**Kick-off memo: robot tool changer**

A plant that runs its own handling robots, and repairs them in its own workshop, wants its robots to swap tools without a fitter. We will design a pneumatic robot tool changer: one half stays on the wrist, and the other on each tool. We expect to build 300 pairs a year.

**Load.** The payload is 200 kg. The coupling must also carry 1,700 N m of static twist about its centre line, and as much in bending.

**Air.** The robot supplies 0.4 to 0.7 MPa through two G1/8 hoses. If the air fails, the tool must stay on. Tools need nine separate air lines, with G3/8 fittings on both halves.

**Electricity.** Servo tools need 24 ways including earth, at 200 V, with up to 15 A a way and 120 A in all. Existing cables end in size 16 B hoods. The robot must know whether the lock is closed or open, whether a tool is near enough to lock, whether one is present, and which one it is. All this goes through one 8-pole M12 cable at 24 V.

**Fit.** Most wrists have the ISO 9409-1-125-6-M10 flange (centring 80 mm), and most tools the 160-6-M10 size (centring 100 mm). Each half must also take the other size. Wrist and tool faces may be at most 100 mm apart. Parts more than 150 mm from the centre line may stand up to 15 mm past those faces. Both halves together may weigh 12.5 kg.

**Use.** The robot may arrive 2 mm off centre and tilted by 0.5 degrees. The same tool must return to within 0.1 mm, measured at the centre line. Any tool must lock on any master. We want a million changes, in oil mist and dust. The plant's fitters must be able to replace worn parts themselves.

The designer's answer:

Heights are measured from the mating plane. The master half lies above it, the tool half below.

## Decisions

**1. What the lock must hold.** The tool weighs 200 × 9.81 = 1.96 kN. Bending tips it about the plate's edge, 90 mm from the axis, so the lock must hold 1,700 / 0.09 + 1,960 = 20.9 kN. The air may be as low as 0.4 MPa.

**2. A wedge, not a larger piston.** A piston pulling directly would need 20.9 kN / 0.4 MPa = 52,000 mm², a bore of 258 mm. That is wider than the whole 198 mm plate. I use a 90 mm bore, which gives 2.5 kN at 0.4 MPa and 4.45 kN at 0.7 MPa. A conical cam pushes eight 15 mm balls outward under a ring in the tool. Its 7 degree taper multiplies the force by 1 / tan 7° = 8.1, to 20.7 and 36 kN before friction. A 5 degree taper would gain more, but it lies below the friction angle of 5.7 degrees (friction 0.1) and could jam.

**3. Holding on without air.** A spring behind the piston would need its closed length on top of the 15 mm stroke. Instead, the cam has a crest with an 8 degree back taper, and without air the balls settle behind it. To escape, the cam must lift the tool: 1,960 N × tan(8° + 5.7°) = 480 N. Unlocking air gives 5,870 mm² × 0.4 MPa = 2.35 kN, so normal release has ample force. The same air would drop a tool in mid-swing, so the unlock solenoid is fed only through a switch in the stand that the robot is at, closed only while a tool sits there. One switch comes with each tool half, for the plant to fit to that tool's stand. It is wired in series with the robot's position output for that stand, since a tool parked elsewhere would otherwise close the circuit. The manual must give the wiring and forbid running without the switch, which isn't in the model yet. The price is that the tool hangs about 0.25 mm lower until the air returns.

**4. Pins for twist.** Face friction would carry at most about 20.7 kN × 0.15 × 0.08 m = 250 N m. Two 15 mm pins, 145 mm apart, therefore take 1,700 / 0.145 = 11.7 kN each. The load sits 3 mm outside the pin's seat, which gives about 110 MPa of bending. The aluminium seats see up to about 175 MPa at their edges. The rear pin is relieved to a diamond, because two round pins would bind when the plates differ in temperature or pitch.

**5. Entering off centre.** The pins stand out 37 mm and the cage's nose 33 mm, so the pins find their holes first. The tapered nose then centres the halves to 0.5 mm, and the pins finish the job. Each bushing guides on a land only 2.5 mm long, since a long bore would bind on a tilted pin.

**6. Hard parts in light plates.** Both plates are 7075 aluminium. The ball cage, lock ring, pins and bushings are case-hardened 16MnCr5. The cam is 100Cr6, hard right through, because the balls press on it almost at points and a soft core would yield. Twelve M6 screws hold the cage and twelve the ring, each with 36 / 12 = 3 kN of clamp load.

**7. The height.** The master needs 48 mm: a 10 mm cage flange, the piston, 15 mm of stroke and the cover. The tool plate is 38 mm thick, enough to swallow the pins.

**8. Any tool on any master.** The balls meet the ring 4.5 mm before the piston's stop, and the piston stalls about 2.6 mm before it. That leaves 2.6 × tan 7° = 0.32 mm at the balls for tolerance and wear. Recess floors are held to 0.02 mm, and ball holes and races to H7 with a position of 0.04 mm.

**9. Nine air lines round the rim.** Wrist and tool cover the backs, so the G3/8 ports are radial. They stand in threes, 15 degrees apart, because at that pitch their 24 mm spot faces just clear each other. Rubber bushings in the master close on cones in the tool plate.

**10. Power outside the plates.** Cylinder, bolts and air ports leave no room for 24 contacts inside. Each half carries a milled 6061 housing, keyed by a tongue and held by two M6 screws, so a damaged one can be swapped whole. Sprung probes meet fixed contacts in three round insulators. The earth probe stands 1.5 mm further out, and so makes first and breaks last. Live tips lie 1.2 mm back in their mouths. Twenty-three live 1.5 mm² wires, and the earth, run to each size 16 B connector.

**11. Signals kept out of the power housing.** Two switches read a magnet on the piston through the cylinder wall. The lock switch is centred where the piston stalls on a tool, so a piston that has run on to its stop without a tool does not read as locked. Two small switches tell when a tool is near enough, one flat switch senses its presence, and a reading head identifies its tag. Six sheathed leads plug into a distributor behind the M12 inlet.

**12. Two flange sizes.** Both plates have the 125 and 160 bolt circles, and dowel holes for each. A centring ring, 80 H7 inside, 100 g6 outside and 4.5 mm thick, adapts the less common size. It slips over the master's boss or into the tool's bore, where the cage's nose leaves 5 mm, and thread locker holds it. It comes loose with each half ordered for that size; the model shows the main sizes, which do without it.

## Making 300 a year

- **Plates:** turned, drilled in a jig, milled and hard anodised.
- **Cage, cam, ring, pins, bushings:** turned, hardened, then ground where they locate or carry balls.
- **Piston, cover and centring ring:** turned 7075.
- **Housings, switch holder, sensor and tag blocks:** milled 6061. The wiring room has 10 mm corners for a long cutter.
- **End plates:** laser-cut. **Gaskets:** cut from foam sheet.
- **Insulators:** turned phenolic laminate. **Fixed contacts:** turned brass, gold plated.
- **Air bushings and contact boots:** moulded nitrile, the only parts that need moulds.
- **Bought:** balls, O-rings, screws, dowels, probes, connectors, switches, reading head, tag, magnet, M12 inlet and distributor.

## Assembly and service

1. Screw the sealed cage into the master. Insert the piston from the wrist side.
2. Load the greased balls from inside the nose and push in the cam. Tighten its M10 screw while a pin spanner holds the piston, then close the cover.
3. Draw in the pins. Fit the near-tool switches, air bushings, piston switches and sensor block.
4. Press the bushings into the tool plate and glue in the sensor targets. Screw the ring on from behind, then fit the tag block.
5. Wire and close each power housing on the bench, then slide it into its plate. Each wire has 80 mm to spare, so the end plate comes off wired.

Air bushings are changed from the mating face. Balls and cam need the master off the wrist, as does its power housing if the wrist flange is wider than about 160 mm. The pin bushings are punched out from behind, with the tool half off its tool.

## Check against the brief

- **200 kg payload:** met for a tool hanging still on the centre line; an off-centre or swinging one comes under bending below. After friction of 0.1 on the taper, the clamp at 0.4 MPa is still 2.5 kN / tan 12.7° = 11 kN.
- **1,700 N m twist:** to be tested. Pins and bushings carry it on paper, with 175 MPa in the aluminium against a yield point of about 500 MPa, but only about 3 mm of aluminium separates the diamond pin's seat from the switch pocket in the plate's side. The stress in that wall must be worked out before release.
- **1,700 N m bending:** to be tested. The faces begin to part at roughly 0.3 kN m at 0.4 MPa, and the balls on one side then carry most of the load. The clamp of 11 kN falls short of 20.9 kN, so at full load the faces gape on that side. The tool still stays on, because the balls would have to drive the cam back against the air, and friction then helps the lock: even at half the friction that takes 2.5 kN / tan(7° − 2.9°) = 35 kN. The test must show how far the faces gape and how deeply the balls mark the cam. A full clamp would take 20.9 kN × tan 12.7° / 0.4 MPa = 11,800 mm² of piston, against 6,360 mm² now: a second piston in tandem would give that, but its 15 mm stroke alone is more than the 14 mm left between wrist and tool faces, so the plant must either allow more height or let the faces gape.
- **Tool stays on without air:** to be tested under jolts; 480 N resists opening under a hanging 200 kg tool, and less under a lighter one.
- **Nine G3/8 lines, two G1/8 hoses:** met.
- **24 ways, 200 V:** met at nominal size. Creepage is 3.8 mm at the fixed contacts' face and 3.3 mm at their tails, against 3.2 mm needed, so the contact holes still need a position tolerance. Size 16 B hoods fit; the plant must say whether theirs hold matching 32-pole inserts.
- **15 A a way, 120 A in all:** heating to be tested; the wires are estimated to run 57 K above the air.
- **Signals through one M12 cable:** met, with six signals and two supply poles.
- **Flanges:** met for the main sizes, which fit directly. The second sizes have their bolt and dowel holes, but stay open until the centring ring is drawn.
- **100 mm between faces:** met, 86 mm.
- **15 mm past the faces:** met, 12 mm on the master and 12.7 mm at the levers of the tool's connector, all from 171 mm out.
- **12.5 kg:** met, about 11 kg.
- **2 mm off centre:** met, if the robot or the tool's stand can give sideways by as much, which the plant has yet to confirm. The pin tips have 4 mm to each side.
- **0.5 degrees of tilt:** met, about 0.9 nominally and 0.7 at the tightest fit.
- **Return within 0.1 mm:** met when new. The pins have up to 0.05 mm of play, which lets the centre line move by about 0.07 mm. Their wear is still to be measured; they must be changed before the play reaches 0.07 mm.
- **Any tool on any master:** met on paper. The estimated worst error of 0.11 mm at the balls is within the reserve.
- **A million changes:** to be tested. Ball pressure on the cam is estimated at 5.2 GPa at 0.7 MPa, above the 4.2 GPa of ISO 76, so the balls will bed in by some microns. To get below that limit, the cam needs a groove hollowed to each ball and a key against turning; neither is drawn.
- **Oil mist and dust:** to be tested.
- **Repair by the plant:** met. The 20 mm hole behind each pin bushing bares 1.7 mm of its end all round for a punch; a 17 mm hole would leave only 0.2 mm. The other wearing parts can be pulled, pushed or screwed out.

design.py (build123d, millimetres) builds the pieces and their assembly, and ends with product, the parts list, where each made piece names the folder of its shop programs. Its other words: bodies: what moves as one, the first standing still; joins: how the copies of a body hold; joints: a tree, each at 0 in the pose drawn; after: joints that move first; holds_by: the pair that keeps a setting, or hand, or load; stops: copies that meet at the end of a range; followers: pushed along until they touch; cables: drawn only; order: each copy with the way it comes from, and how far; show: about six seconds of the product at work; stands: false if it is held, hung or bolted down; mounted: what a wall, door or bench holds; hosted: borne by the machine named in part_of; part_of: the larger machine; yearly: how many are made in a year; spec: the ratings, loads, sizes and flows of such a product; turn: leaves its place by turning; drives: what moves each axis; tools: tool points with their payload; tolerances: datums, sizes and fits that matter, by piece. Part 1 of 3:

FILE: design.py
"""Pneumatic ball-lock tool changer for 200 kg, with a 24-way power module and a tool identification block on each half."""

from math import cos, radians, sin, sqrt, tan

from build123d import *


# Each half is drawn about the mating plane, z = 0: the master lies above it, the tool half below. +x points to the power module.
MASTER, TOOL = 1, -1
PITCH = {3: 0.5, 4: 0.7, 6: 1, 10: 1.5}
CLEARANCE = {3: 3.4, 4: 4.5, 5: 5.5, 6: 6.6, 10: 11}
COUNTERBORE = {4: 8, 6: 11, 10: 18}
COUNTERSINK = {3: 6.9, 4: 9.2, 5: 11.4}
FLUSH = {d: (COUNTERSINK[d] - 2.24 * d) / 2 for d in COUNTERSINK}  # how far an ISO 10642 head lies under the face
EDGE = 0.5
SET_BACK = 0.3  # cage flange, bushings, blocks and housings stay behind the mating plane, so that only the two plates bear
PILOT_PLAY, GLUE_PLAY = 0.04, 0.04
PRESS, SMALL_PRESS = 0.04, 0.02
REAM_STOCK = 0.2

# Both plates
PLATE_D, PLATE_EDGE, FLAT = 198, 0.8, 90
THICK = {MASTER: 48, TOOL: 38}
MODULE_FLAT, BLOCK_FLAT, FREE_FLAT = 0, 120, 240
# The robot face is ISO 9409-1-125-6-M10 (boss 80, dowel on 125), the tool face ISO 9409-1-160-6-M10 (bore 100, dowel hole on 160).
# Each has the other size's bolt circle and dowel hole too; that size takes a centring ring 80/100, or an adapter on both dowels of the 125 circle.
BOLT_CIRCLES, BOLT_FIRST, BOLT_SINK = (125, 160), 30, 12.5
BOLT_WAIST = 11.1  # each pair of counterbores runs together
FLANGE_DOWEL, FLANGE_DOWEL_DEPTH = 10, 10
FLANGE_DOWEL_HOLE = {MASTER: FLANGE_DOWEL - SMALL_PRESS, TOOL: FLANGE_DOWEL}  # the master's dowel is pressed into the hole that suits the wrist; the tool's holes are H7
RING_D = 124
PIN_D, PIN_X, PIN_Y = 15, -23, 72.5
AIR_CIRCLE, AIR_GROUPS, AIR_STEP, AIR_BORE = 160, (60, 180, 300), 15, 8
AIR_Z = {MASTER: 24, TOOL: -18}
G38, G38_CORE, G38_PITCH = 16.662, 15.081, 1.337  # ISO 228 G3/8, drilled 19/32 in
PORT_SPOT, PORT_SPOT_R, PORT_THREAD, PORT_DEPTH = 24, 97, 12, 21
SLOT_ANGLES = (210, 270, 90, 150)
SLOT_W, SLOT_L, SLOT_R = 9, 27, 97.5
SLOT_Z = {MASTER: 24, TOOL: -19}
FREE_HOLES_X = 35
FREE_HOLES_Z = {MASTER: (4.5, 44), TOOL: (-10.5, -30.5)}
M4_THREAD = 7.5
TONGUE_W, TONGUE_X, TONGUE_RELIEF, TONGUE_R, TONGUE_PLAY = 42, 78, 10, 2, 0.1
TONGUE_T, TONGUE_SLOT = 15.5, 4.2  # a slot to each side takes the cutter's radius out of the tongue's root
MODULE_SCREWS, MODULE_THREAD = ((84, -14), (84, 14)), 10.5  # from the plate's back into the tongue, outside the wiring room
MODULE_SCREW_Z, MODULE_SLOT_W = 31.5, 12
TONGUE_TIP, TONGUE_TIP_R = TONGUE_X + 0.2, TONGUE_R + 0.5
READY_X, READY_Y = 85, 27

# Cylinder in the master plate
BORE, STROKE = 90, 15
LOCKED, SETTLE = 4.5, 1.9  # stroke left when the balls meet the race, and what their play and give take of it before the piston stalls
BORE_MOUTH, BORE_LEAD = 91.8, 1.5  # wider than the fitted seals
FLANGE_T, COVER_Z, COVER_D = 10, 43, 112
COVER_TOP = THICK[MASTER] - SET_BACK  # the cover's rim stays under the back, so that only the plate bears on the wrist
COVER_SCREWS, COVER_THREAD = 100, 9
BOSS_D, BOSS_H = 80, 5  # ISO 9409-1-125 centring boss
COVER_SPIGOT_Z, COVER_STOP_D = 38, 30
COVER_SEAL, COVER_GROOVE_D, COVER_GROOVE_Z, COVER_GROOVE_W = (87, 2), 87, 39, 2.65
DOME_Z, DOME_D, DOME_FOOT_D = 13, 76, 82  # the cage's back rises into the bore, over the cam's land
PISTON_PLAY, PISTON_Z, PISTON_T, PISTON_STOP_D = 0.4, 13.5, 9, 36  # only its seal touches the bore: the cage guides cam and rod
PISTON_SEAL, PISTON_GROOVE_D, PISTON_GROOVE_Z, PISTON_GROOVE_W = (84, 3.5), 84.2, 14.8, 4.7
MAGNET_D, MAGNET_BORE, MAGNET_T = 89, 82, 2  # thin and close to the wall, so that its field falls off sharply along the stroke
SPANNER_CIRCLE, SPANNER_D, SPANNER_DEPTH = 44, 6, 4
ROD_D, ROD_PLAY, ROD_THREAD = 25, 0.08, 19.5  # hard anodising and nickel take 0.035 of this play
ROD_SEAL, ROD_GROOVE_D, ROD_GROOVE_Z, ROD_GROOVE_W = (24, 2.5), 29, 8.1, 3.15
FACE_SEAL, FACE_GROOVE_W, FACE_GROOVE_DEPTH = (94, 2), 2.8, 1.5
PISTON_TOP = PISTON_Z + PISTON_T
MAGNET_Z = PISTON_TOP - MAGNET_T

# Lock and unlock ports
G18, G18_CORE, G18_PITCH = 9.728, 8.8, 0.907  # ISO 228 G1/8
CONTROL_Z, CONTROL_THREAD, CONTROL_DEPTH = (15, 37), 8, 11
PASSAGE_Z, PASSAGE_D = (13.2, 36.5), 4

# Ball cage, balls and cam
NOSE_D, NOSE_L, NOSE_BORE, NOSE_CHAMFER = 93, 33, 72, 1
CAGE_CEILING = 6.5
CAGE_SCREWS, CAGE_SINK, CAGE_SINK_D, CAGE_DOWEL, CAGE_THREAD = 109, 6.2, 10.5, 5, 14
DOWEL_DEPTH, DOWEL_PLAY = 7, 0.03
BALLS, BALL_D, BALL_Z = 8, 15, -15
BALL_HOLE, BALL_MOUTH, BALL_LIP = 15.2, 14.6, 45.5
CAM_Z, CAM_NOSE_D, CAM_NOSE_H, CAM_SINK = -29, 61, 5.5, 10.3
CAM_TOP, CAM_LEAD, CAM_PLAY, CAM_SPIGOT = -9, 1.5, 0.08, 6.5  # the land runs in the cage's bore; the lead-in rolls the balls aside as the cam is fitted
RAMP_ANGLE, RAMP_H, ENTRY_ANGLE, ENTRY_H, CREST_D = 50, 2, 11, 1.5, 70.5  # the ramp starts the balls outward
BACK_ANGLE, BACK_H, LOCK_ANGLE = 8, 1.4, 7  # the back taper behind the crest keeps the tool on without air
STEP_Z = CAM_Z + CAM_NOSE_H
RAMP_Z = STEP_Z - RAMP_H
CREST_Z = STEP_Z + ENTRY_H
LOCK_Z = CREST_Z + BACK_H
CREST_R, CAM_R = CREST_D / 2, (NOSE_BORE - CAM_PLAY) / 2
STEP_R = CREST_R - ENTRY_H * tan(radians(ENTRY_ANGLE))
RAMP_R = STEP_R - RAMP_H * tan(radians(RAMP_ANGLE))
LOCK_R = CREST_R - BACK_H * tan(radians(BACK_ANGLE))
LAND_Z = LOCK_Z + (CAM_R - LOCK_R) / tan(radians(LOCK_ANGLE))
BALL_OUT = LOCK_R + (BALL_Z - LOCK_Z) * tan(radians(LOCK_ANGLE)) + BALL_D / 2 / cos(radians(LOCK_ANGLE))
BALL_LOCKED = BALL_OUT - LOCKED * tan(radians(LOCK_ANGLE))
BALL_IN = STEP_R - (STEP_Z + STROKE - BALL_Z) * tan(radians(RAMP_ANGLE)) + BALL_D / 2 / cos(radians(RAMP_ANGLE))
BALL_AT_LIP = BALL_LIP - sqrt(BALL_D**2 - BALL_MOUTH**2) / 2

# Lock ring and tool plate
RING_T, RING_BORE, RING_MOUTH, RING_LEAD = 11, 94, 97, 4
RING_SCREWS, RING_DOWEL = 114, 6
RING_DOWEL_SLIDE = 0.4  # the dowel's hole is this much longer along the radius, as the thin ring grows and goes oval in the quench
RING_SCREW_Z = -22
RACE_ANGLE, RACE_D = 45, 15.875
RACE_OFFSET = (RACE_D - BALL_D) / 2 - 0.01
RACE_R, RACE_Z = BALL_LOCKED - RACE_OFFSET * cos(radians(RACE_ANGLE)), BALL_Z - RACE_OFFSET * sin(radians(RACE_ANGLE))
RELIEF_D, RELIEF_Z, TOOL_BORE = 104, -21, 100  # the bore is the ISO 9409-1-160 centring

# Pins, bushings and targets
PIN_L, PIN_TAPER, PIN_TIP_D, PIN_PLAY, PIN_KEY, PIN_KEY_DEPTH = 37, 24, 9, 0.04, 4, 5
PIN_SEAT, PIN_THREAD, PIN_SCREW_Z = 26, 13, 34.5  # the shank is a press fit, drawn home by a screw from the back
DIAMOND_LAND, DIAMOND_RELIEF = 4, 0.5  # the rear pin bears only across the line of the two, and so takes 0.09 of pitch, or 27 K between the plates
BUSH_HEAD_D, BUSH_HEAD_T, BUSH_MOUTH, BUSH_LEAD, BUSH_SINK_D = 26, 4, 17, 1, 26.2
BUSH_LAND, BUSH_CLEAR_D = 2.5, 15.8  # a short land in the head, which is not pressed, lets the pin in at 0.8 degrees of tilt
BUSH_D, BUSH_L, BUSH_EXIT, BUSH_RELIEF_D, BUSH_RELIEF_W, RELIEF_R = 22, 24, 20, 21.2, 2, 1  # the exit bares the bushing's end for a punch
TARGET_D, TARGET_L = 5, 8
SEAL_D, SEAL_BORE, SEAL_LIP, SEAL_LIP_D, SEAL_TIP_D, SEAT_D = 16, 7.5, 2.5, 13, 12, 15  # the tool's cone pushes the lip back by 1
SEAL_L, SEAL_SQUEEZE = 7, 0.6

# Switches in the master plate
READY_D, READY_PITCH, READY_FACE, READY_SEAT, READY_L, READY_BORE = 5, 0.5, 0.2, 16, 24, 8  # screwed in from the back, down to their collars
READY_SLOT_W, READY_SLOT_Z = 11, 17.5  # room for a slit box spanner on each collar; the module's neck closes the slot
LEAD_D, LEAD_BEND, CORE_D, CORE_CIRCLE = 2, 6, 0.7, 0.85
CHANNEL_W, CHANNEL_DEPTH, CHANNEL_R, CHANNEL_EXIT = 3.2, 7, sum(BOLT_CIRCLES) / 4, 25  # their leads lie in the back, between the bolt circles
SWITCH_D, SWITCH_L, SWITCH_TIP_R, SWITCH_HOLE = 8, 40, 47, 9.5
# The lock switch faces the magnet where the piston stalls on a tool. It is on from 1.2 to 4 of stroke: 10 mT when clamped,
# 4.6 mT with the piston bottomed, and 3.7 mT with the balls back at the foot of the back taper.
SWITCH_Z = tuple(MAGNET_Z + MAGNET_T / 2 + stroke for stroke in (LOCKED - SETTLE, STROKE))
HOLDER_W, HOLDER_L, HOLDER_T, HOLDER_R, HOLDER_Z = 12.8, 32, 8, 77, 27
HOLDER_CORNER, HOLDER_PLAY, HOLDER_THREAD, HOLDER_SCREW_Z = 4, 0.2, 7, 15.5
HOLDER_SHIFT = 1.5  # it slides so far along the stroke, and is set with a tool clamped
NOTCH_W, NOTCH_L, NOTCH_DEPTH = 41, 5, 4

# Identification blocks: x along the flat, y outward from it
BLOCK_W, BLOCK_T = 78, 30
BLOCK_SCREW_X, BLOCK_SINK = 33, 6
BLOCK_SCREW_Z = {MASTER: (6, 42), TOOL: (-22, -32)}
READER_X, READER_Y, READER_D, READER_OUT, READER_SINK_D, READER_SINK = -17, 15, 18, 2, 25, 5
READER_L = 34
WINDOW_X, WINDOW_Y, WINDOW_R = (1, 19), (3, 15), 2
PRESENCE_W, PRESENCE_T, PRESENCE_H, PRESENCE_X = 12, 5, 14, 11
PRESENCE_SCREWS = ((8, 5), (14, 10.5))
WINDOW_DEPTH, GROMMET_AT, GROMMET_D = 15, (PRESENCE_X, 7), 7
ROOM_X, ROOM_Z, ROOM_DEPTH, ROOM_R = (-28, 28), (18, 46), 25, 3.2
SOCKET_D, SOCKET_X, SOCKET_Z = 12, 11, 26  # on the outer face, clear of wrist and hoses
STRIP_X, STRIP_Z, STRIP_SIZE, STRIP_SCREW_X = 11, 38.5, (32, 6, 9), 12
PLUGS, PLUG_STEP, PLUG_SIZE = 6, 5, (4.2, 6, 5)
TAG_W, TAG_L, TAG_T, TAG_TOP, TAG_SCREW_X, TAG_SCREW_Y, TAG_EAR = 40, 28, 6, -2.5, 16.5, 18, 3
TAG_X, TAG_THREAD = TAG_W / 2 - BLOCK_W / 2, 6

# Power modules
MODULE_W, MODULE_END, NECK_W, SHOULDER_X, TAPER_X, TAPER_R = 144, 187, 70, 95, 112, 6
NECK_R, RIM_X = 7, 171  # the radius at the neck lets a long cutter in
RIM = {MASTER: 60, TOOL: 48}
CAVITY_W, CAVITY_X, CAVITY_Z, CAVITY_WALL, CAVITY_R = 120, 112, 13, 4, 10
MOUTH_H, MOUTH_DEPTH = {s: RIM[s] - 2 * CAVITY_WALL for s in RIM}, 10
EARTH_Y, EARTH_Z, EARTH_THREAD, LUG_T, LUG_L, LUG_D, WAVE_T = -15, 9, 8, 0.8, 12, 3.6, 0.5
SIDE_HOLES_X, SIDE_THREAD = (123, 173), 7
SIDE_HOLES_Z = {MASTER: (9.5, 39.5), TOOL: (-11.5, -26.5)}
SET_SCREW_Z = {MASTER: 4.7, TOOL: -6.5}
SET_SCREW_THREAD, SET_SCREW_L, CONE_TIP, SET_SCREW_ANGLES = 12, 8, 1, (270, 180, 90)
CLUSTER_X, CLUSTER_STEP, CONTACT_CIRCLE = 123, 45.5, 15
CLUSTERS = ((-CLUSTER_STEP, 9), (0, 6), (CLUSTER_STEP, 9))
SEAT = {MASTER: 30, TOOL: 35}
SEAT_DEPTH, WIRE_HOLE, WIRE_HOLE_DEPTH, INSULATOR_PLAY = 9, 24, 19, 0.1
INSULATOR_FACE = {MASTER: -3, TOOL: -3.5}
INSULATOR_BACK = {MASTER: 17, TOOL: -13.5}
INSULATOR_NOSE_D, INSULATOR_TAIL_D, BOOT_Z, BOOT_LIP, BOOT_BORE = 25, 23.8, 1, -4.3, 23.8
TAIL_SEAL, TAIL_GROOVE_D, TAIL_GROOVE_Z, TAIL_GROOVE_W, WIRE_HOLE_MOUTH = (21, 1.5), 21.6, 11.1, 2, 25.2  # behind well and set screw
PROBE_D, PROBE_TIP, PROBE_TRAVEL = 4, -1.8, 4.5  # the live tips lie back in their mouths, out of a finger's reach
EARTH_LEAD = 1.5  # the earth probe stands so much further out: it makes first and breaks last, up to 1.6 degrees of tilt
PROBE_MOUTH, PROBE_MOUTH_D = PROBE_TIP + 1.5 + PROBE_TRAVEL, 4.6  # the fixed contact enters this mouth with 0.55 to each side
PROBE_SEAT, PROBE_SEAT_D, PROBE_TAIL_D, PROBE_HOLE = 15, 3.9, 2.4, 2.6
DIMPLE_D, DIMPLE_DEPTH = 2.5, 2  # the set screw's cone sits in it, and clocks and keeps the insulator
CONTACT_HEAD_D, CONTACT_D, CONTACT_TIP, CUP_D, CUP_DEPTH = 3.5, 2.4, -SET_BACK, 1.7, 3
COLLAR_D, COLLAR_H = 3.6, 0.8  # one under each head: 3.8 of creepage at the face, 3.3 at the tails, for 3.2 at 200 V in IEC 60664-1
COLLAR_TOP = INSULATOR_FACE[TOOL] + COLLAR_H
TAIL_Z = {MASTER: 21, TOOL: -16.5}
GASKET_T, GASKET_GAP, GASKET_HOLE = 1.2, 0.8, 8.9  # a washer sticks in each hole of the foam, and the end plate is drawn up on these
END_PLATE_INSET, END_PLATE_R, END_SCREW_EDGE = 1, 1, 6
END_PLATE_T = 4.76  # 3/16 in plate
CONNECTOR_X = MODULE_END + GASKET_GAP + END_PLATE_T
CONNECTOR_SHIFT = {MASTER: 3, TOOL: 0}  # from the middle of the end plate; coupled, the lever studs stand 3.6 apart
CONNECTOR_SCREW = {MASTER: 4, TOOL: 5}  # bolts with nuts on the master; on the tool half they form their thread in the flange's holes of 4.5

# Heavy-duty bulkhead connector, size 16 B: x outward from the end plate, y along it
HAN_FLANGE, HAN_FLANGE_T, HAN_HOLES, HAN_CUTOUT = (113, 44), 5.5, (103, 32), (82, 35)
HAN_BODY, HAN_H, HAN_R = (86, 41), 28, 4
PIVOT_X, PIVOT_Y, PIVOT_D, PIVOT_HEAD_T = 22, 23, 5, 1.2
LEVER_Z, LEVER_T, GRIP_X, GRIP_Y, TAB_ANGLE = 23, 2.5, (3, 17), 17, 75
INSERT_OUT, INSERT_SCREWS = {MASTER: 4, TOOL: 7}, (77.5, 27)
LEVER_SWING = (-60, 40)  # 0 holds a hood; open, the grip meets the housing; with no hood on, the two swing in until their hooks meet
INSERT_BACK, POLE_STEP, TERMINAL_Y, TERMINAL_SIZE = -3, (8, 5.5), 33.5, (6, 5, 6)

LIFT, TILT = 160, 62
TOOL_HEIGHT = RIM[TOOL] / 2 + LEVER_Z + LEVER_T + PIVOT_HEAD_T
WRIST_AT, WRIST_AXIS = (0, -11, 67), (1, -0.035, -0.035)


def circle(d, count, first=0):
    return [(d / 2 * cos(radians(first + 360 * k / count)), d / 2 * sin(radians(first + 360 * k / count))) for k in range(count)]


def grid(across, along, y=0):
    return [(i * across / 2, y + k * along / 2) for i in (-1, 1) for k in (-1, 1)]


AIR_ANGLES = [group + k * AIR_STEP for group in AIR_GROUPS for k in (-1, 0, 1)]
AIR_AT = [circle(AIR_CIRCLE, 1, angle)[0] for angle in AIR_ANGLES]
INNER_BOLTS, OUTER_BOLTS = (circle(d, 6, BOLT_FIRST) for d in BOLT_CIRCLES)
FLANGE_DOWELS = circle(BOLT_CIRCLES[0], 2) + circle(BOLT_CIRCLES[1], 1)
CAGE_SCREWS_AT, RING_SCREWS_AT, COVER_SCREWS_AT = circle(CAGE_SCREWS, 12, 15), circle(RING_SCREWS, 12, 15), circle(COVER_SCREWS, 6, 30)
PINS_AT = [(PIN_X, -PIN_Y), (PIN_X, PIN_Y)]
READY_AT = [(READY_X, -READY_Y), (READY_X, READY_Y)]
BALL_ANGLES = [360 * k / BALLS for k in range(BALLS)]
POLES = {9: [(0, 0), *circle(CONTACT_CIRCLE, 8)], 6: [(0, 0), *circle(CONTACT_CIRCLE, 5, 180)]}
CONTACTS_AT = [(CLUSTER_X + x, y_middle + y) for y_middle, count in CLUSTERS for x, y in POLES[count]]
CLUSTERS_AT = [(CLUSTER_X, y) for y, count in CLUSTERS]
EARTH_POLE = CLUSTERS_AT[1]
PROBES_AT = [(*at, -EARTH_LEAD * (at == EARTH_POLE)) for at in CONTACTS_AT]
PROBE_LEADS = {9: [0] * 9, 6: [EARTH_LEAD] + [0] * 5}
FREE_HOLES = {s: [(k * FREE_HOLES_X, z) for k in (-1, 1) for z in FREE_HOLES_Z[s]] for s in THICK}
BLOCK_SCREWS = {s: [(k * BLOCK_SCREW_X, z) for k in (-1, 1) for z in BLOCK_SCREW_Z[s]] for s in THICK}
END_PLATE = {s: (MODULE_W - 2 * END_PLATE_INSET, RIM[s] - 2 * END_PLATE_INSET) for s in RIM}
END_SCREWS = {s: tuple(size - 2 * END_SCREW_EDGE for size in END_PLATE[s]) for s in RIM}
TAG_SCREWS = [(TAG_X + k * TAG_SCREW_X, TAG_SCREW_Y) for k in (-1, 1)]
CONNECTOR_HOLES = {s: grid(*HAN_HOLES, CONNECTOR_SHIFT[s]) for s in RIM}
STRIP_SCREWS = [(k * STRIP_SCREW_X - STRIP_X, STRIP_Z) for k in (-1, 1)]  # as seen from the block's front
PLUGS_X = [STRIP_X + (k - (PLUGS - 1) / 2) * PLUG_STEP for k in range(PLUGS)]


def level(z, out):
    """A face at height z that looks up (1) or down (-1)."""
    return Plane((0, 0, z), x_dir=(1, 0, 0), z_dir=(0, 0, out))


def upright(angle, r):
    """A face that looks outward at that angle, r from the axis; its y is the height."""
    return Plane((*circle(2 * r, 1, angle)[0], 0), x_dir=(-sin(radians(angle)), cos(radians(angle)), 0), z_dir=(*circle(2, 1, angle)[0], 0))


def on(plane, points):
    return Locations(*[plane * Pos(*point) for point in points])


def sunk(d, depth):
    Cylinder(d / 2, depth, align=(Align.CENTER, Align.CENTER, Align.MAX), mode=Mode.SUBTRACT)


def countersunk(d):
    Cone(0, d / 2, d / 2, align=(Align.CENTER, Align.CENTER, Align.MAX), mode=Mode.SUBTRACT)


def tapped(d, depth):
    """A blind metric thread, drilled three pitches deeper."""
    sunk(d, depth)
    sunk(round(d - PITCH[d], 1), depth + 3 * PITCH[d])


def reamed(d, depth):
    """A blind reamed hole, drilled a little deeper."""
    sunk(d, depth)
    sunk(round(d - REAM_STOCK, 1), depth + 1)


def pocket(plane, at, size, radius, depth):
    with BuildSketch(plane) as sketch:
        with Locations(at):
            RectangleRounded(*size, radius)
    extrude(sketch.sketch, amount=-depth, mode=Mode.SUBTRACT)


def turned(profile, mode=Mode.ADD):
    """Revolves a list of (r, z) about the z axis."""
    with BuildSketch(Plane.XZ) as sketch:
        Polygon(*profile, align=None)
    revolve(sketch.sketch, Axis.Z, mode=mode)


def span(ends):
    return ends[1] - ends[0]


def middle(ends):
    return sum(ends) / 2


def crossing(first, second):
    """Where two straight lines meet; each is given by the angle and the length of its perpendicular from the axis."""
    (a, p), (b, q) = ((radians(angle), r) for angle, r in (first, second))
    return (p * sin(b) - q * sin(a)) / sin(b - a), (q * cos(a) - p * cos(b)) / sin(b - a)


# From each ready switch, between the two dowel holes and two pairs of bolts, to the block's flat
CHANNEL_LINES = [(MODULE_FLAT, CHANNEL_R), (BOLT_FIRST, CHANNEL_R), (BOLT_FIRST + 60, CHANNEL_R), (BLOCK_FLAT - 90, CHANNEL_EXIT), (BLOCK_FLAT, FLAT + 1)]
CHANNEL_CORNERS = [crossing(a, b) for a, b in zip(CHANNEL_LINES, CHANNEL_LINES[1:])]
CHANNELS = [[at, crossing((90, at[1]), CHANNEL_LINES[k]), *CHANNEL_CORNERS[k:]] for k, at in enumerate(READY_AT)]


# ---- The two plates

RIM_PROFILE = {s: [(PLATE_D / 2 - PLATE_EDGE, 0), (PLATE_D / 2, s * PLATE_EDGE), (PLATE_D / 2, s * (THICK[s] - PLATE_EDGE)), (PLATE_D / 2 - PLATE_EDGE, s * THICK[s])] for s in THICK}
BORE_PROFILE = {
    MASTER: [
        (RING_D / 2 + 0.3, 0), (RING_D / 2, 0.3), (RING_D / 2, FLANGE_T), (BORE / 2 + 0.3, FLANGE_T), (BORE / 2, FLANGE_T + 0.3),
        (BORE / 2, COVER_Z - BORE_LEAD), (BORE_MOUTH / 2, COVER_Z), (COVER_D / 2, COVER_Z), (COVER_D / 2, THICK[MASTER] - 0.3), (COVER_D / 2 + 0.3, THICK[MASTER]),
    ],
    TOOL: [
        (RING_D / 2 + 0.3, 0), (RING_D / 2, -0.3), (RING_D / 2, -RING_T), (RELIEF_D / 2, -RING_T), (RELIEF_D / 2, RELIEF_Z + 1),
        (TOOL_BORE / 2, RELIEF_Z), (TOOL_BORE / 2, EDGE - THICK[TOOL]), (TOOL_BORE / 2 + EDGE, -THICK[TOOL]),
    ],
}


def plate(side):
    """What both plates share: the disc with its flats, bolt holes, air ports and module mountings."""
    thick, face, back = THICK[side], level(0, -side), level(side * THICK[side], side)
    with BuildPart() as part:
        turned(RIM_PROFILE[side] + BORE_PROFILE[side][::-1])
        for angle in (MODULE_FLAT, BLOCK_FLAT, FREE_FLAT):
            with BuildSketch(Plane.XZ.rotated((0, 0, angle))):
                Polygon((FLAT - PLATE_EDGE, 0), (FLAT, side * PLATE_EDGE), (FLAT, side * (thick - PLATE_EDGE)), (FLAT - PLATE_EDGE, side * thick), (PLATE_D, side * thick), (PLATE_D, 0), align=None)
            extrude(amount=PLATE_D / 2, both=True, mode=Mode.SUBTRACT)
        with on(face, INNER_BOLTS + OUTER_BOLTS):
            sunk(CLEARANCE[10], thick)
        for bolts in (INNER_BOLTS, OUTER_BOLTS):
            with on(face, bolts):
                sunk(COUNTERBORE[10], BOLT_SINK)
                countersunk(COUNTERBORE[10] + 2 * EDGE)
        with BuildSketch(face):
            with PolarLocations(middle(BOLT_CIRCLES) / 2, len(INNER_BOLTS), BOLT_FIRST):
                Rectangle(span(BOLT_CIRCLES) / 2, BOLT_WAIST)
        extrude(amount=-BOLT_SINK, mode=Mode.SUBTRACT)
        with on(back, FLANGE_DOWELS):
            reamed(FLANGE_DOWEL_HOLE[side], FLANGE_DOWEL_DEPTH)
        with Locations(*[upright(angle, PORT_SPOT_R) * Pos(0, AIR_Z[side]) for angle in AIR_ANGLES]):
            Cylinder(PORT_SPOT / 2, PLATE_D / 2 - PORT_SPOT_R + 1, align=(Align.CENTER, Align.CENTER, Align.MIN), mode=Mode.SUBTRACT)
            sunk(G38, PORT_THREAD)
            sunk(G38_CORE, PORT_DEPTH)
        with on(face, AIR_AT):
            sunk(AIR_BORE, abs(AIR_Z[side]))
        for angle in SLOT_ANGLES:
            with BuildSketch(upright(angle, SLOT_R)):
                with Locations((0, SLOT_Z[side])):
                    SlotOverall(SLOT_L, SLOT_W, rotation=90)
            extrude(amount=PLATE_D / 2 - SLOT_R + 1, mode=Mode.SUBTRACT)
        pocket(face, (FLAT, 0), (2 * (FLAT - TONGUE_X), TONGUE_W), TONGUE_R, TONGUE_T)
        with on(back, MODULE_SCREWS):
            sunk(CLEARANCE[6], thick - TONGUE_T)
        for x, y in MODULE_SCREWS:
            pocket(back, (FLAT, y), (2 * (FLAT - x) + MODULE_SLOT_W, MODULE_SLOT_W), MODULE_SLOT_W / 2 - 0.1, thick - MODULE_SCREW_Z)
        with on(upright(BLOCK_FLAT, FLAT), BLOCK_SCREWS[side]):
            tapped(4, M4_THREAD)
        with on(upright(FREE_FLAT, FLAT), FREE_HOLES[side]):
            tapped(4, M4_THREAD)
    return part.part


def make_master_body():
    face, back = level(0, -1), level(THICK[MASTER], 1)
    with BuildPart() as part:
        add(plate(MASTER))
        with on(level(FLANGE_T, -1), CAGE_SCREWS_AT):
            tapped(6, CAGE_THREAD)
        with on(level(FLANGE_T, -1), [(CAGE_SCREWS / 2, 0)]):
            reamed(CAGE_DOWEL - SMALL_PRESS, DOWEL_DEPTH)
        with on(level(COVER_Z, 1), COVER_SCREWS_AT):
            tapped(4, COVER_THREAD)
        with on(face, AIR_AT):
            sunk(SEAL_D, SEAL_L)
        with on(face, PINS_AT):
            sunk(PIN_D, PIN_SEAT)
            countersunk(PIN_D + 2 * EDGE)
        with on(back, PINS_AT):
            sunk(CLEARANCE[6], THICK[MASTER] - PIN_SEAT)
            sunk(COUNTERBORE[6], THICK[MASTER] - PIN_SCREW_Z)
        # Ready-to-lock switches, and the channel by which their leads reach the sensor block
        with on(face, READY_AT):
            sunk(READY_D, READY_SEAT)
        with on(back, READY_AT):
            sunk(READY_BORE, THICK[MASTER] - READY_SEAT)
        for x, y in READY_AT:
            pocket(back, (FLAT, y), (2 * (FLAT - x) + READY_SLOT_W, READY_SLOT_W), READY_SLOT_W / 2 - 0.1, THICK[MASTER] - READY_SLOT_Z)
        for corners in CHANNELS:
            with BuildSketch(back):
                with BuildLine():
                    FilletPolyline(*corners, radius=LEAD_BEND)
                trace(line_width=CHANNEL_W)
            extrude(amount=-CHANNEL_DEPTH, dir=(0, 0, 1), mode=Mode.SUBTRACT)
        # Lock and unlock ports with their passages to the bore
        with on(upright(FREE_FLAT, FLAT), [(0, z) for z in CONTROL_Z]):
            sunk(G18, CONTROL_THREAD)
            sunk(G18_CORE, CONTROL_DEPTH)
        with on(upright(FREE_FLAT, FLAT), [(0, z) for z in PASSAGE_Z]):
            sunk(PASSAGE_D, FLAT - BORE / 2 + 1)
        # Side pocket for the lock and unlock switches; their holes stop short of the bore
        pocket(upright(BLOCK_FLAT, FLAT), (0, HOLDER_Z), (HOLDER_W + HOLDER_PLAY, HOLDER_L + HOLDER_SHIFT), HOLDER_CORNER, FLAT - HOLDER_R)
        with on(upright(BLOCK_FLAT, HOLDER_R), [(0, z) for z in SWITCH_Z]):
            sunk(SWITCH_HOLE, HOLDER_R - SWITCH_TIP_R + EDGE)
        with on(upright(BLOCK_FLAT, HOLDER_R), [(0, HOLDER_SCREW_Z)]):
            tapped(3, HOLDER_THREAD)
        pocket(upright(BLOCK_FLAT, FLAT), (0, 0), (NOTCH_W, 2 * NOTCH_DEPTH), NOTCH_DEPTH - 0.02, NOTCH_L)
    return part.part


def make_tool_body():
    face, back = level(0, 1), level(-THICK[TOOL], -1)
    with BuildPart() as part:
        add(plate(TOOL))
        with on(back, RING_SCREWS_AT):
            sunk(CLEARANCE[6], THICK[TOOL])
            sunk(COUNTERBORE[6], THICK[TOOL] + RING_SCREW_Z)
        with on(level(-RING_T, 1), [(RING_SCREWS / 2, 0)]):
            reamed(RING_DOWEL - SMALL_PRESS, DOWEL_DEPTH)
        with on(face, AIR_AT):
            countersunk(SEAT_D)
        with on(face, PINS_AT):
            sunk(BUSH_EXIT, THICK[TOOL])
            sunk(BUSH_D, BUSH_L + 1)
            sunk(BUSH_SINK_D, BUSH_HEAD_T + SET_BACK)
        with on(face, READY_AT):
            reamed(TARGET_D, TARGET_L)
    return part.part


# ---- The lock

FACE_GROOVE_R = (FACE_SEAL[0] + FACE_SEAL[1]) / 2
FLANGE_R = (RING_D - PILOT_PLAY) / 2
CAGE_OUTSIDE = [
    (NOSE_D / 2 - 3.5, -NOSE_L), (NOSE_D / 2 - 1.3, 1 - NOSE_L), (NOSE_D / 2, 4 - NOSE_L), (NOSE_D / 2, SET_BACK - EDGE), (NOSE_D / 2 + EDGE, SET_BACK),
    (FLANGE_R - 0.3, SET_BACK), (FLANGE_R, SET_BACK + 0.3), (FLANGE_R, FLANGE_T - 0.6), (FLANGE_R - 0.6, FLANGE_T), (DOME_FOOT_D / 2, FLANGE_T), (DOME_D / 2, DOME_Z),
]
CAGE_INSIDE = [
    (NOSE_BORE / 2 + NOSE_CHAMFER, -NOSE_L), (NOSE_BORE / 2, NOSE_CHAMFER - NOSE_L), (NOSE_BORE / 2, CAGE_CEILING - NOSE_CHAMFER), (NOSE_BORE / 2 - NOSE_CHAMFER, CAGE_CEILING),
    (ROD_D / 2 + 0.3, CAGE_CEILING), (ROD_D / 2, CAGE_CEILING + 0.3), (ROD_D / 2, DOME_Z - EDGE), (ROD_D / 2 + EDGE, DOME_Z),
]


def groove(inner_d, outer_d, z, width):
    turned([(inner_d / 2, z), (outer_d / 2, z), (outer_d / 2, z + width), (inner_d / 2, z + width)], Mode.SUBTRACT)


def relief(d, z, width):
    """A round-cornered relief down to the diameter d, as a full-radius tool leaves it."""
    with BuildSketch(Plane.XZ) as sketch:
        with Locations((d / 2 + 2 * RELIEF_R, z + width / 2)):
            Rectangle(4 * RELIEF_R, width)
        fillet(sketch.vertices().group_by(Axis.X)[0], RELIEF_R - 0.01)
    revolve(sketch.sketch, Axis.Z, mode=Mode.SUBTRACT)


def make_ball_cage():
    with BuildPart() as part:
        turned(CAGE_OUTSIDE + CAGE_INSIDE[::-1])
        groove(ROD_D - 1, ROD_GROOVE_D, ROD_GROOVE_Z, ROD_GROOVE_W)
        groove(2 * FACE_GROOVE_R - FACE_GROOVE_W, 2 * FACE_GROOVE_R + FACE_GROOVE_W, FLANGE_T - FACE_GROOVE_DEPTH, FACE_GROOVE_DEPTH)
        with on(level(0, -1), CAGE_SCREWS_AT):
            sunk(CLEARANCE[6], FLANGE_T)
            sunk(CAGE_SINK_D, CAGE_SINK)
        with on(level(0, -1), INNER_BOLTS):
            sunk(COUNTERBORE[10], FLANGE_T)
        with on(level(0, -1), [(CAGE_SCREWS / 2, 0)]):
            sunk(CAGE_DOWEL + DOWEL_PLAY, FLANGE_T)
        with Locations(*[upright(angle, NOSE_D / 2 + 1) * Pos(0, BALL_Z) for angle in BALL_ANGLES]):
            sunk(BALL_MOUTH, BALL_D)
        with Locations(*[upright(angle, BALL_LIP) * Pos(0, BALL_Z) for angle in BALL_ANGLES]):
            sunk(BALL_HOLE, BALL_D)
    return part.part


# From the free end: retaining cylinder, step with its ramp, entry taper, crest, back taper, locking taper, guide land and lead-in
CAM_OUTSIDE = [
    (CAM_NOSE_D / 2 - 0.8, CAM_Z), (CAM_NOSE_D / 2, CAM_Z + 0.8), (CAM_NOSE_D / 2, RAMP_Z - 0.8), (CAM_NOSE_D / 2 + 0.8, RAMP_Z),
    (RAMP_R, RAMP_Z), (STEP_R, STEP_Z), (CREST_R, CREST_Z), (LOCK_R, LOCK_Z), (CAM_R, LAND_Z), (CAM_R, CAM_TOP - CAM_LEAD), (CAM_R - CAM_LEAD, CAM_TOP),
]
ROD_Z = CAM_TOP - CAM_SPIGOT
CAM_INSIDE = [
    (COUNTERBORE[10] / 2 + EDGE, CAM_Z), (COUNTERBORE[10] / 2, CAM_Z + EDGE), (COUNTERBORE[10] / 2, CAM_Z + CAM_SINK - EDGE),
    (COUNTERBORE[10] / 2 - EDGE, CAM_Z + CAM_SINK), (CLEARANCE[10] / 2, CAM_Z + CAM_SINK), (CLEARANCE[10] / 2, ROD_Z),
    (ROD_D / 2 - EDGE, ROD_Z), (ROD_D / 2, ROD_Z + EDGE), (ROD_D / 2, CAM_TOP - 0.3), (ROD_D / 2 + 0.3, CAM_TOP),
]


def make_cam():
    with BuildPart() as part:
        turned(CAM_OUTSIDE + CAM_INSIDE[::-1])
    return part.part


ROD_R, PISTON_R = (ROD_D - ROD_PLAY) / 2, (BORE - PISTON_PLAY) / 2
PISTON_OUTSIDE = [
    (ROD_R - 0.6, ROD_Z), (ROD_R, ROD_Z + 1), (ROD_R, DOME_Z), (PISTON_STOP_D / 2, DOME_Z), (PISTON_STOP_D / 2 + EDGE, PISTON_Z),
    (PISTON_R - 0.4, PISTON_Z), (PISTON_R, PISTON_Z + 0.6), (PISTON_R, MAGNET_Z),
]
MAGNET_SEAT_R = MAGNET_BORE / 2 - 0.05
PISTON_CROWN = [(MAGNET_SEAT_R - EDGE, PISTON_TOP), (MAGNET_SEAT_R, PISTON_TOP - EDGE), (MAGNET_SEAT_R, MAGNET_Z)]


def make_piston():
    with BuildPart() as part:
        turned([(0, ROD_Z), *PISTON_OUTSIDE, *PISTON_CROWN[::-1], (0, PISTON_TOP)])
        groove(PISTON_GROOVE_D, BORE, PISTON_GROOVE_Z, PISTON_GROOVE_W)
        with on(level(ROD_Z, -1), [(0, 0)]):
            tapped(10, ROD_THREAD)
        with on(level(PISTON_TOP, 1), circle(SPANNER_CIRCLE, 2)):
            sunk(SPANNER_D, SPANNER_DEPTH)
    return part.part


COVER_STOP_Z, SPIGOT_R, COVER_R, BOSS_R = PISTON_TOP + STROKE, BORE / 2 - PILOT_PLAY, COVER_D / 2 - 0.1, (BOSS_D - 0.02) / 2
COVER_UNDER = [
    (COVER_STOP_D / 2 - EDGE, COVER_STOP_Z), (COVER_STOP_D / 2, COVER_SPIGOT_Z), (SPIGOT_R - 0.4, COVER_SPIGOT_Z),
    (SPIGOT_R, COVER_SPIGOT_Z + 0.6), (SPIGOT_R, COVER_Z), (COVER_R - EDGE, COVER_Z), (COVER_R, COVER_Z + EDGE), (COVER_R, COVER_TOP),
]
COVER_BOSS = [(BOSS_R - 0.8, THICK[MASTER] + BOSS_H), (BOSS_R, THICK[MASTER] + BOSS_H - 0.8), (BOSS_R, COVER_TOP)]


def make_cylinder_cover():
    with BuildPart() as part:
        turned([(0, COVER_STOP_Z), *COVER_UNDER, *COVER_BOSS[::-1], (0, THICK[MASTER] + BOSS_H)])
        groove(COVER_GROOVE_D, BORE, COVER_GROOVE_Z, COVER_GROOVE_W)
        with on(level(COVER_TOP, 1), COVER_SCREWS_AT):
            sunk(CLEARANCE[4], COVER_TOP - COVER_Z)
            countersunk(COUNTERSINK[4])
    return part.part


RING_OUTSIDE = [(FLANGE_R - 0.3, 0), (FLANGE_R, -0.3), (FLANGE_R, 0.6 - RING_T), (FLANGE_R - 0.6, -RING_T)]
RING_INSIDE = [(RING_MOUTH / 2, 0), (RING_BORE / 2, -RING_LEAD), (RING_BORE / 2, 0.3 - RING_T), (RING_BORE / 2 + 0.3, -RING_T)]


def make_lock_ring():
    with BuildPart() as part:
        turned(RING_OUTSIDE + RING_INSIDE[::-1])
        with on(level(0, 1), RING_SCREWS_AT):
            sunk(6, RING_T)
        with on(level(0, 1), INNER_BOLTS):
            sunk(COUNTERBORE[10], RING_T)
        with BuildSketch():
            with Locations((RING_SCREWS / 2, 0)):
                SlotCenterToCenter(RING_DOWEL_SLIDE, RING_DOWEL + DOWEL_PLAY)
        extrude(amount=-RING_T, mode=Mode.SUBTRACT)
        # A sloping scallop under the bore for each ball
        with Locations(*[Rot(0, 0, angle) * Pos(RACE_R, 0, RACE_Z) * Rot(0, -RACE_ANGLE, 0) for angle in BALL_ANGLES]):
            Cylinder(RACE_D / 2, RACE_D, mode=Mode.SUBTRACT)
    return part.part


PIN_R, SHANK_R = (PIN_D - PIN_PLAY) / 2, (PIN_D + SMALL_PRESS) / 2
PIN_NOSE = [(PIN_TIP_D / 2 - 1, -PIN_L), (PIN_TIP_D / 2, 1 - PIN_L), (PIN_R, PIN_TAPER - PIN_L), (PIN_R, 0)]
PIN_SHANK = [(SHANK_R - EDGE, PIN_SEAT), (SHANK_R, PIN_SEAT - 1.5), (SHANK_R, 0)]
DIAMOND_HALF = PIN_R - DIAMOND_RELIEF
DIAMOND_OFFSET = (PIN_R**2 - DIAMOND_HALF**2) / (2 * DIAMOND_HALF - DIAMOND_LAND)


def make_locating_pin():
    """The key in its tip holds it while its screw draws it in."""
    with BuildPart() as part:
        turned([(0, -PIN_L), *PIN_NOSE, *PIN_SHANK[::-1], (0, PIN_SEAT)])
        with on(level(PIN_SEAT, 1), [(0, 0)]):
            tapped(6, PIN_THREAD)
        with on(level(-PIN_L, -1), [(0, 0)]):
            sunk(PIN_KEY + 0.1, PIN_KEY_DEPTH + 2)
        with BuildSketch(level(-PIN_L, -1)):
            RegularPolygon(PIN_KEY / 2, 6, major_radius=False)
        extrude(amount=-PIN_KEY_DEPTH, mode=Mode.SUBTRACT)
    return part.part


def make_diamond_pin():
    """Two eccentric arcs leave a land to each side; the key's corners point at the lands, and clock it."""
    with BuildPart() as part:
        add(make_locating_pin())
        for k in (-1, 1):
            with BuildSketch(Plane.XY.offset(-EDGE)):
                with Locations((0, k * PIN_D / 2)):
                    Rectangle(2 * PIN_D, PIN_D)
                with Locations((0, -k * DIAMOND_OFFSET)):
                    Circle(DIAMOND_HALF + DIAMOND_OFFSET, mode=Mode.SUBTRACT)
            extrude(amount=-PIN_L, mode=Mode.SUBTRACT)
    return part.part


BUSH_R = (BUSH_D + PRESS) / 2
BUSH_OUTSIDE = [
    (BUSH_R - 0.4, -BUSH_L), (BUSH_R, 1.5 - BUSH_L), (BUSH_R, -BUSH_HEAD_T), (BUSH_HEAD_D / 2, -BUSH_HEAD_T), (BUSH_HEAD_D / 2, -0.4), (BUSH_HEAD_D / 2 - 0.4, 0),
]
BUSH_INSIDE = [
    (BUSH_CLEAR_D / 2 + 0.4, -BUSH_L), (BUSH_CLEAR_D / 2, 0.4 - BUSH_L), (BUSH_CLEAR_D / 2, -BUSH_LEAD - BUSH_LAND - 1),
    (PIN_D / 2, -BUSH_LEAD - BUSH_LAND), (PIN_D / 2, -BUSH_LEAD), (BUSH_MOUTH / 2, 0),
]


def make_pin_bushing():
    with BuildPart() as part:
        turned(BUSH_OUTSIDE + BUSH_INSIDE[::-1])
        relief(BUSH_RELIEF_D, -BUSH_HEAD_T - BUSH_RELIEF_W, BUSH_RELIEF_W)
    return part.part


TARGET_R = (TARGET_D - GLUE_PLAY) / 2
TARGET_OUTSIDE = [(TARGET_R - 0.4, -TARGET_L), (TARGET_R, 1 - TARGET_L), (TARGET_R, 0)]


def make_sensor_target():
    with BuildPart() as part:
        turned([(0, -TARGET_L), *TARGET_OUTSIDE, (0, 0)])
    return part.part


def make_air_bushing():
    r = (SEAL_D + SEAL_SQUEEZE) / 2
    with BuildPart() as part:
        turned([(SEAL_BORE / 2, -SEAL_LIP), (SEAL_TIP_D / 2, -SEAL_LIP), (SEAL_LIP_D / 2, 0), (r, 0), (r, SEAL_L - 1), (r - 1, SEAL_L), (SEAL_BORE / 2, SEAL_L)])
    return part.part


# ---- Switch holder and identification blocks


def make_switch_holder():
    with BuildPart() as part:
        with BuildSketch():
            RectangleRounded(HOLDER_W, HOLDER_L, HOLDER_CORNER)
        extrude(amount=HOLDER_T)
        with on(level(HOLDER_T, 1), [(0, z - HOLDER_Z) for z in SWITCH_Z]):
            sunk(SWITCH_D, HOLDER_T)
        with BuildSketch():
            with Locations((0, HOLDER_SCREW_Z - HOLDER_Z)):
                SlotCenterToCenter(HOLDER_SHIFT, CLEARANCE[3], rotation=90)
        extrude(amount=HOLDER_T, mode=Mode.SUBTRACT)
    return part.part


BLOCK_BACK = Plane.XZ
BLOCK_FRONT = Plane((0, BLOCK_T, 0), x_dir=(-1, 0, 0), z_dir=(0, 1, 0))


def block(side):
    with BuildPart() as part:
        with Locations((0, BLOCK_T / 2, side * (THICK[side] + SET_BACK) / 2)):
            Box(BLOCK_W, BLOCK_T, THICK[side] - SET_BACK)
        with on(BLOCK_FRONT, BLOCK_SCREWS[side]):
            sunk(CLEARANCE[4], BLOCK_T)
            sunk(COUNTERBORE[4], BLOCK_SINK)
    return part.part


def make_sensor_block():
    with BuildPart() as part:
        add(block(MASTER))
        with Locations(Pos(READER_X, READER_Y) * Rot(180, 0, 0)):
            sunk(READER_SINK_D, READER_SINK)
            sunk(READER_D, ROOM_Z[0] + ROOM_R)
        pocket(BLOCK_BACK, (middle(ROOM_X), middle(ROOM_Z)), (span(ROOM_X), span(ROOM_Z)), ROOM_R, ROOM_DEPTH)
        pocket(Plane.XY.offset(WINDOW_DEPTH), (middle(WINDOW_X), middle(WINDOW_Y)), (span(WINDOW_X), span(WINDOW_Y)), WINDOW_R, WINDOW_DEPTH)
        with on(level(ROOM_Z[0], 1), [GROMMET_AT]):
            sunk(GROMMET_D, ROOM_Z[0] - WINDOW_DEPTH)
        with on(BLOCK_BACK, PRESENCE_SCREWS):
            sunk(CLEARANCE[3], WINDOW_Y[0])
            countersunk(COUNTERSINK[3])
        with on(BLOCK_FRONT, [(-SOCKET_X, SOCKET_Z)]):
            sunk(SOCKET_D, BLOCK_T - ROOM_DEPTH)
        with on(BLOCK_FRONT, STRIP_SCREWS):
            sunk(CLEARANCE[3], BLOCK_T - ROOM_DEPTH)
            countersunk(COUNTERSINK[3])
    return part.part


def make_tag_block():
    with BuildPart() as part:
        add(block(TOOL))
        with Locations((TAG_X, BLOCK_T / 2, 0)):
            Box(TAG_W, BLOCK_T, 2 * (TAG_T - TAG_TOP), mode=Mode.SUBTRACT)
        with on(level(TAG_TOP - TAG_T, 1), TAG_SCREWS):
            tapped(3, TAG_THREAD)
    return part.part

# ---- Power modules


def module_housing(side):
    thick, face, end = THICK[side], level(0, -side), upright(0, MODULE_END)
    with BuildPart() as part:
        with BuildSketch(face) as outline:
            half = [(FLAT, NECK_W / 2), (SHOULDER_X, NECK_W / 2), (TAPER_X, MODULE_W / 2), (MODULE_END, MODULE_W / 2)]
            Polygon(*[(x, -y) for x, y in half], *half[::-1], align=None)
            fillet(outline.vertices().filter_by_position(Axis.X, TAPER_X - 1, TAPER_X + 1), TAPER_R)
            fillet(outline.vertices().filter_by_position(Axis.X, SHOULDER_X - 1, SHOULDER_X + 1), NECK_R)
        extrude(amount=-thick)
        with Locations(((RIM_X + MODULE_END) / 2, 0, side * RIM[side] / 2)):
            Box(MODULE_END - RIM_X, MODULE_W, RIM[side])
        # The tongue by which it is keyed and screwed to the plate, and the relief to each side of it
        with BuildSketch(face):
            with Locations((FLAT, 0)):
                RectangleRounded(2 * (FLAT - TONGUE_TIP), TONGUE_W - TONGUE_PLAY, TONGUE_TIP_R)
        extrude(amount=-TONGUE_T)
        for k in (-1, 1):
            pocket(face, (FLAT, k * (TONGUE_W - TONGUE_PLAY + NECK_W) / 2), (2 * (SHOULDER_X - FLAT), NECK_W), TONGUE_R, TONGUE_RELIEF)
            pocket(face, (FLAT, k * (TONGUE_W - TONGUE_PLAY + TONGUE_SLOT) / 2), (TONGUE_SLOT, TONGUE_SLOT), TONGUE_R, TONGUE_T)
        with on(level(side * TONGUE_T, side), MODULE_SCREWS):
            tapped(6, MODULE_THREAD)
        split(bisect_by=level(side * SET_BACK, side), keep=Keep.TOP)
        # Wiring room, open only toward the end plate and the sealed insulators
        pocket(end, (0, side * (CAVITY_Z + thick - CAVITY_WALL) / 2), (CAVITY_W, thick - CAVITY_WALL - CAVITY_Z), CAVITY_R, MODULE_END - CAVITY_X)
        pocket(end, (0, side * RIM[side] / 2), (CAVITY_W, MOUTH_H[side]), CAVITY_R, MOUTH_DEPTH)
        with on(end, grid(*END_SCREWS[side], side * RIM[side] / 2)):
            tapped(4, M4_THREAD)
        with on(end.offset(-MOUTH_DEPTH), [(EARTH_Y, side * EARTH_Z)]):
            tapped(4, EARTH_THREAD)
        # Seats of the three insulators, each with its set screw
        with on(face, CLUSTERS_AT):
            sunk(SEAT[side], SEAT_DEPTH)
            sunk(WIRE_HOLE, WIRE_HOLE_DEPTH)
        for depth, d, mouth in ((SET_BACK, SEAT[side], SEAT[side] + 2 * EDGE), (SEAT_DEPTH, WIRE_HOLE, WIRE_HOLE_MOUTH)):
            with on(face.offset(-depth), CLUSTERS_AT):
                Cone(d / 2 - 1, mouth / 2, (mouth - d) / 2 + 1, align=(Align.CENTER, Align.CENTER, Align.MAX), mode=Mode.SUBTRACT)
        with on(upright(0, CLUSTER_X), [(0, SET_SCREW_Z[side])]):
            sunk(4, CLUSTER_X - TONGUE_X)
        with on(upright(0, CLUSTER_X - SEAT[side] / 2 - SET_SCREW_THREAD), [(0, SET_SCREW_Z[side])]):
            sunk(CLEARANCE[4], CLUSTER_X - TONGUE_X)
        for k in (-1, 1):
            wall = upright(k * 90, MODULE_W / 2)
            with on(wall, [(-k * CLUSTER_X, SET_SCREW_Z[side])]):
                sunk(4, MODULE_W / 2 - CLUSTER_STEP)
            with on(wall, [(-k * x, z) for x in SIDE_HOLES_X for z in SIDE_HOLES_Z[side]]):
                tapped(4, SIDE_THREAD)
    return part.part


def make_master_housing():
    return module_housing(MASTER)


def make_tool_housing():
    return module_housing(TOOL)


def end_plate(side):
    with BuildPart() as part:
        with BuildSketch():
            RectangleRounded(*END_PLATE[side], END_PLATE_R)
            with Locations((0, CONNECTOR_SHIFT[side])):
                RectangleRounded(*HAN_CUTOUT, HAN_R, mode=Mode.SUBTRACT)
        extrude(amount=-END_PLATE_T)
        with on(level(-END_PLATE_T, -1), [(x, -y) for x, y in CONNECTOR_HOLES[side]]):
            sunk(CLEARANCE[CONNECTOR_SCREW[side]], END_PLATE_T)
            countersunk(COUNTERSINK[CONNECTOR_SCREW[side]])
        with Locations(*grid(*END_SCREWS[side])):
            sunk(CLEARANCE[4], END_PLATE_T)
            countersunk(COUNTERSINK[4])
    return part.part


def make_master_end_plate():
    return end_plate(MASTER)


def make_tool_end_plate():
    return end_plate(TOOL)


def gasket(side):
    with BuildPart() as part:
        with BuildSketch():
            RectangleRounded(*END_PLATE[side], END_PLATE_R)
            RectangleRounded(CAVITY_W, MOUTH_H[side], CAVITY_R, mode=Mode.SUBTRACT)
            with Locations(*grid(*END_SCREWS[side])):
                Circle(GASKET_HOLE / 2, mode=Mode.SUBTRACT)
        extrude(amount=GASKET_T)
    return part.part


def make_master_gasket():
    return gasket(MASTER)


def make_tool_gasket():
    return gasket(TOOL)


BARREL_R = {s: (SEAT[s] - INSULATOR_PLAY) / 2 for s in SEAT}
INSULATOR_FRONT = {
    MASTER: [(INSULATOR_NOSE_D / 2 - EDGE, INSULATOR_FACE[MASTER]), (INSULATOR_NOSE_D / 2, INSULATOR_FACE[MASTER] + EDGE), (INSULATOR_NOSE_D / 2, BOOT_Z), (BARREL_R[MASTER], BOOT_Z)],
    TOOL: [(BARREL_R[TOOL], INSULATOR_FACE[TOOL])],
}
INSULATOR_REAR = {
    s: [
        (INSULATOR_TAIL_D / 2 - EDGE, INSULATOR_BACK[s]), (INSULATOR_TAIL_D / 2, INSULATOR_BACK[s] - s * EDGE), (INSULATOR_TAIL_D / 2, s * SEAT_DEPTH),
        (BARREL_R[s] - EDGE, s * SEAT_DEPTH), (BARREL_R[s], s * (SEAT_DEPTH - EDGE)),
    ]
    for s in SEAT
}


def insulator(side, poles):
    length = abs(INSULATOR_BACK[side] - INSULATOR_FACE[side])
    with BuildPart() as part:
        turned([(0, INSULATOR_FACE[side]), *INSULATOR_FRONT[side], *INSULATOR_REAR[side][::-1], (0, INSULATOR_BACK[side])])
        groove(TAIL_GROOVE_D, WIRE_HOLE, side * TAIL_GROOVE_Z - TAIL_GROOVE_W / 2, TAIL_GROOVE_W)
        if side == MASTER:
            for pole, lead in zip(POLES[poles], PROBE_LEADS[poles]):
                with on(level(INSULATOR_FACE[side], -1), [pole]):
                    sunk(PROBE_HOLE, length)
                    sunk(PROBE_SEAT_D, PROBE_SEAT - lead - INSULATOR_FACE[side])
                    sunk(PROBE_MOUTH_D, PROBE_MOUTH - lead - INSULATOR_FACE[side])
        else:
            with on(level(COLLAR_TOP, 1), POLES[poles]):
                Cylinder(COLLAR_D / 2, COLLAR_H, align=(Align.CENTER, Align.CENTER, Align.MAX))
                sunk(CONTACT_D, length + COLLAR_H)
        with on(upright(180, BARREL_R[side]), [(0, SET_SCREW_Z[side])]):
            sunk(DIMPLE_D, DIMPLE_DEPTH)
    return part.part


def make_probe_insulator_9():
    return insulator(MASTER, 9)


def make_probe_insulator_6():
    return insulator(MASTER, 6)


def make_contact_insulator_9():
    return insulator(TOOL, 9)


def make_contact_insulator_6():
    return insulator(TOOL, 6)


def make_sealing_boot():
    inner, outer = BOOT_BORE / 2, BARREL_R[MASTER]
    with BuildPart() as part:
        turned([(inner, BOOT_Z), (outer, BOOT_Z), (outer, BOOT_LIP + 1.5), (outer - 1, BOOT_LIP), (outer - 1.6, BOOT_LIP), (inner, BOOT_LIP + 1.5)])
    return part.part


CONTACT_R = (CONTACT_D + 0.06) / 2
CONTACT_SHANK = [(CONTACT_R - 0.15, TAIL_Z[TOOL]), (CONTACT_R, TAIL_Z[TOOL] + 0.6), (CONTACT_R, COLLAR_TOP), (CONTACT_HEAD_D / 2, COLLAR_TOP)]
CONTACT_CROWN = 1.4


def make_fixed_contact():
    """The shank is knurled where it sits in the insulator, but for a smooth band under the head, which seals."""
    with BuildPart() as part:
        turned([(0, TAIL_Z[TOOL]), *CONTACT_SHANK, (CONTACT_HEAD_D / 2, CONTACT_TIP), (0, CONTACT_TIP)])
        fillet(part.edges().group_by(Axis.Z)[-1].filter_by(GeomType.CIRCLE), CONTACT_CROWN)
        with on(level(TAIL_Z[TOOL], -1), [(0, 0)]):
            sunk(CUP_D, CUP_DEPTH)
    return part.part


# ---- Bought parts


def hex_socket(z, key, depth):
    with BuildSketch(Plane.XY.offset(z)) as sketch:
        RegularPolygon(key / 2, 6, major_radius=False)
    extrude(sketch.sketch, amount=-depth, mode=Mode.SUBTRACT)


def shank(d, length):
    tip = min(0.12 * d, 0.6)
    return [(0, -length), (d / 2 - tip, -length), (d / 2, tip - length)]


def make_cap_screw(d, length):  # ISO 4762
    head, key = {3: (5.5, 2.5), 4: (7, 3), 6: (10, 5), 10: (16, 8)}[d]
    with BuildPart() as part:
        turned([*shank(d, length), (d / 2, 0), (head / 2, 0), (head / 2, 0.9 * d), (head / 2 - 0.09 * d, d), (0, d)])
        hex_socket(d, key, 0.55 * d)
    return part.part
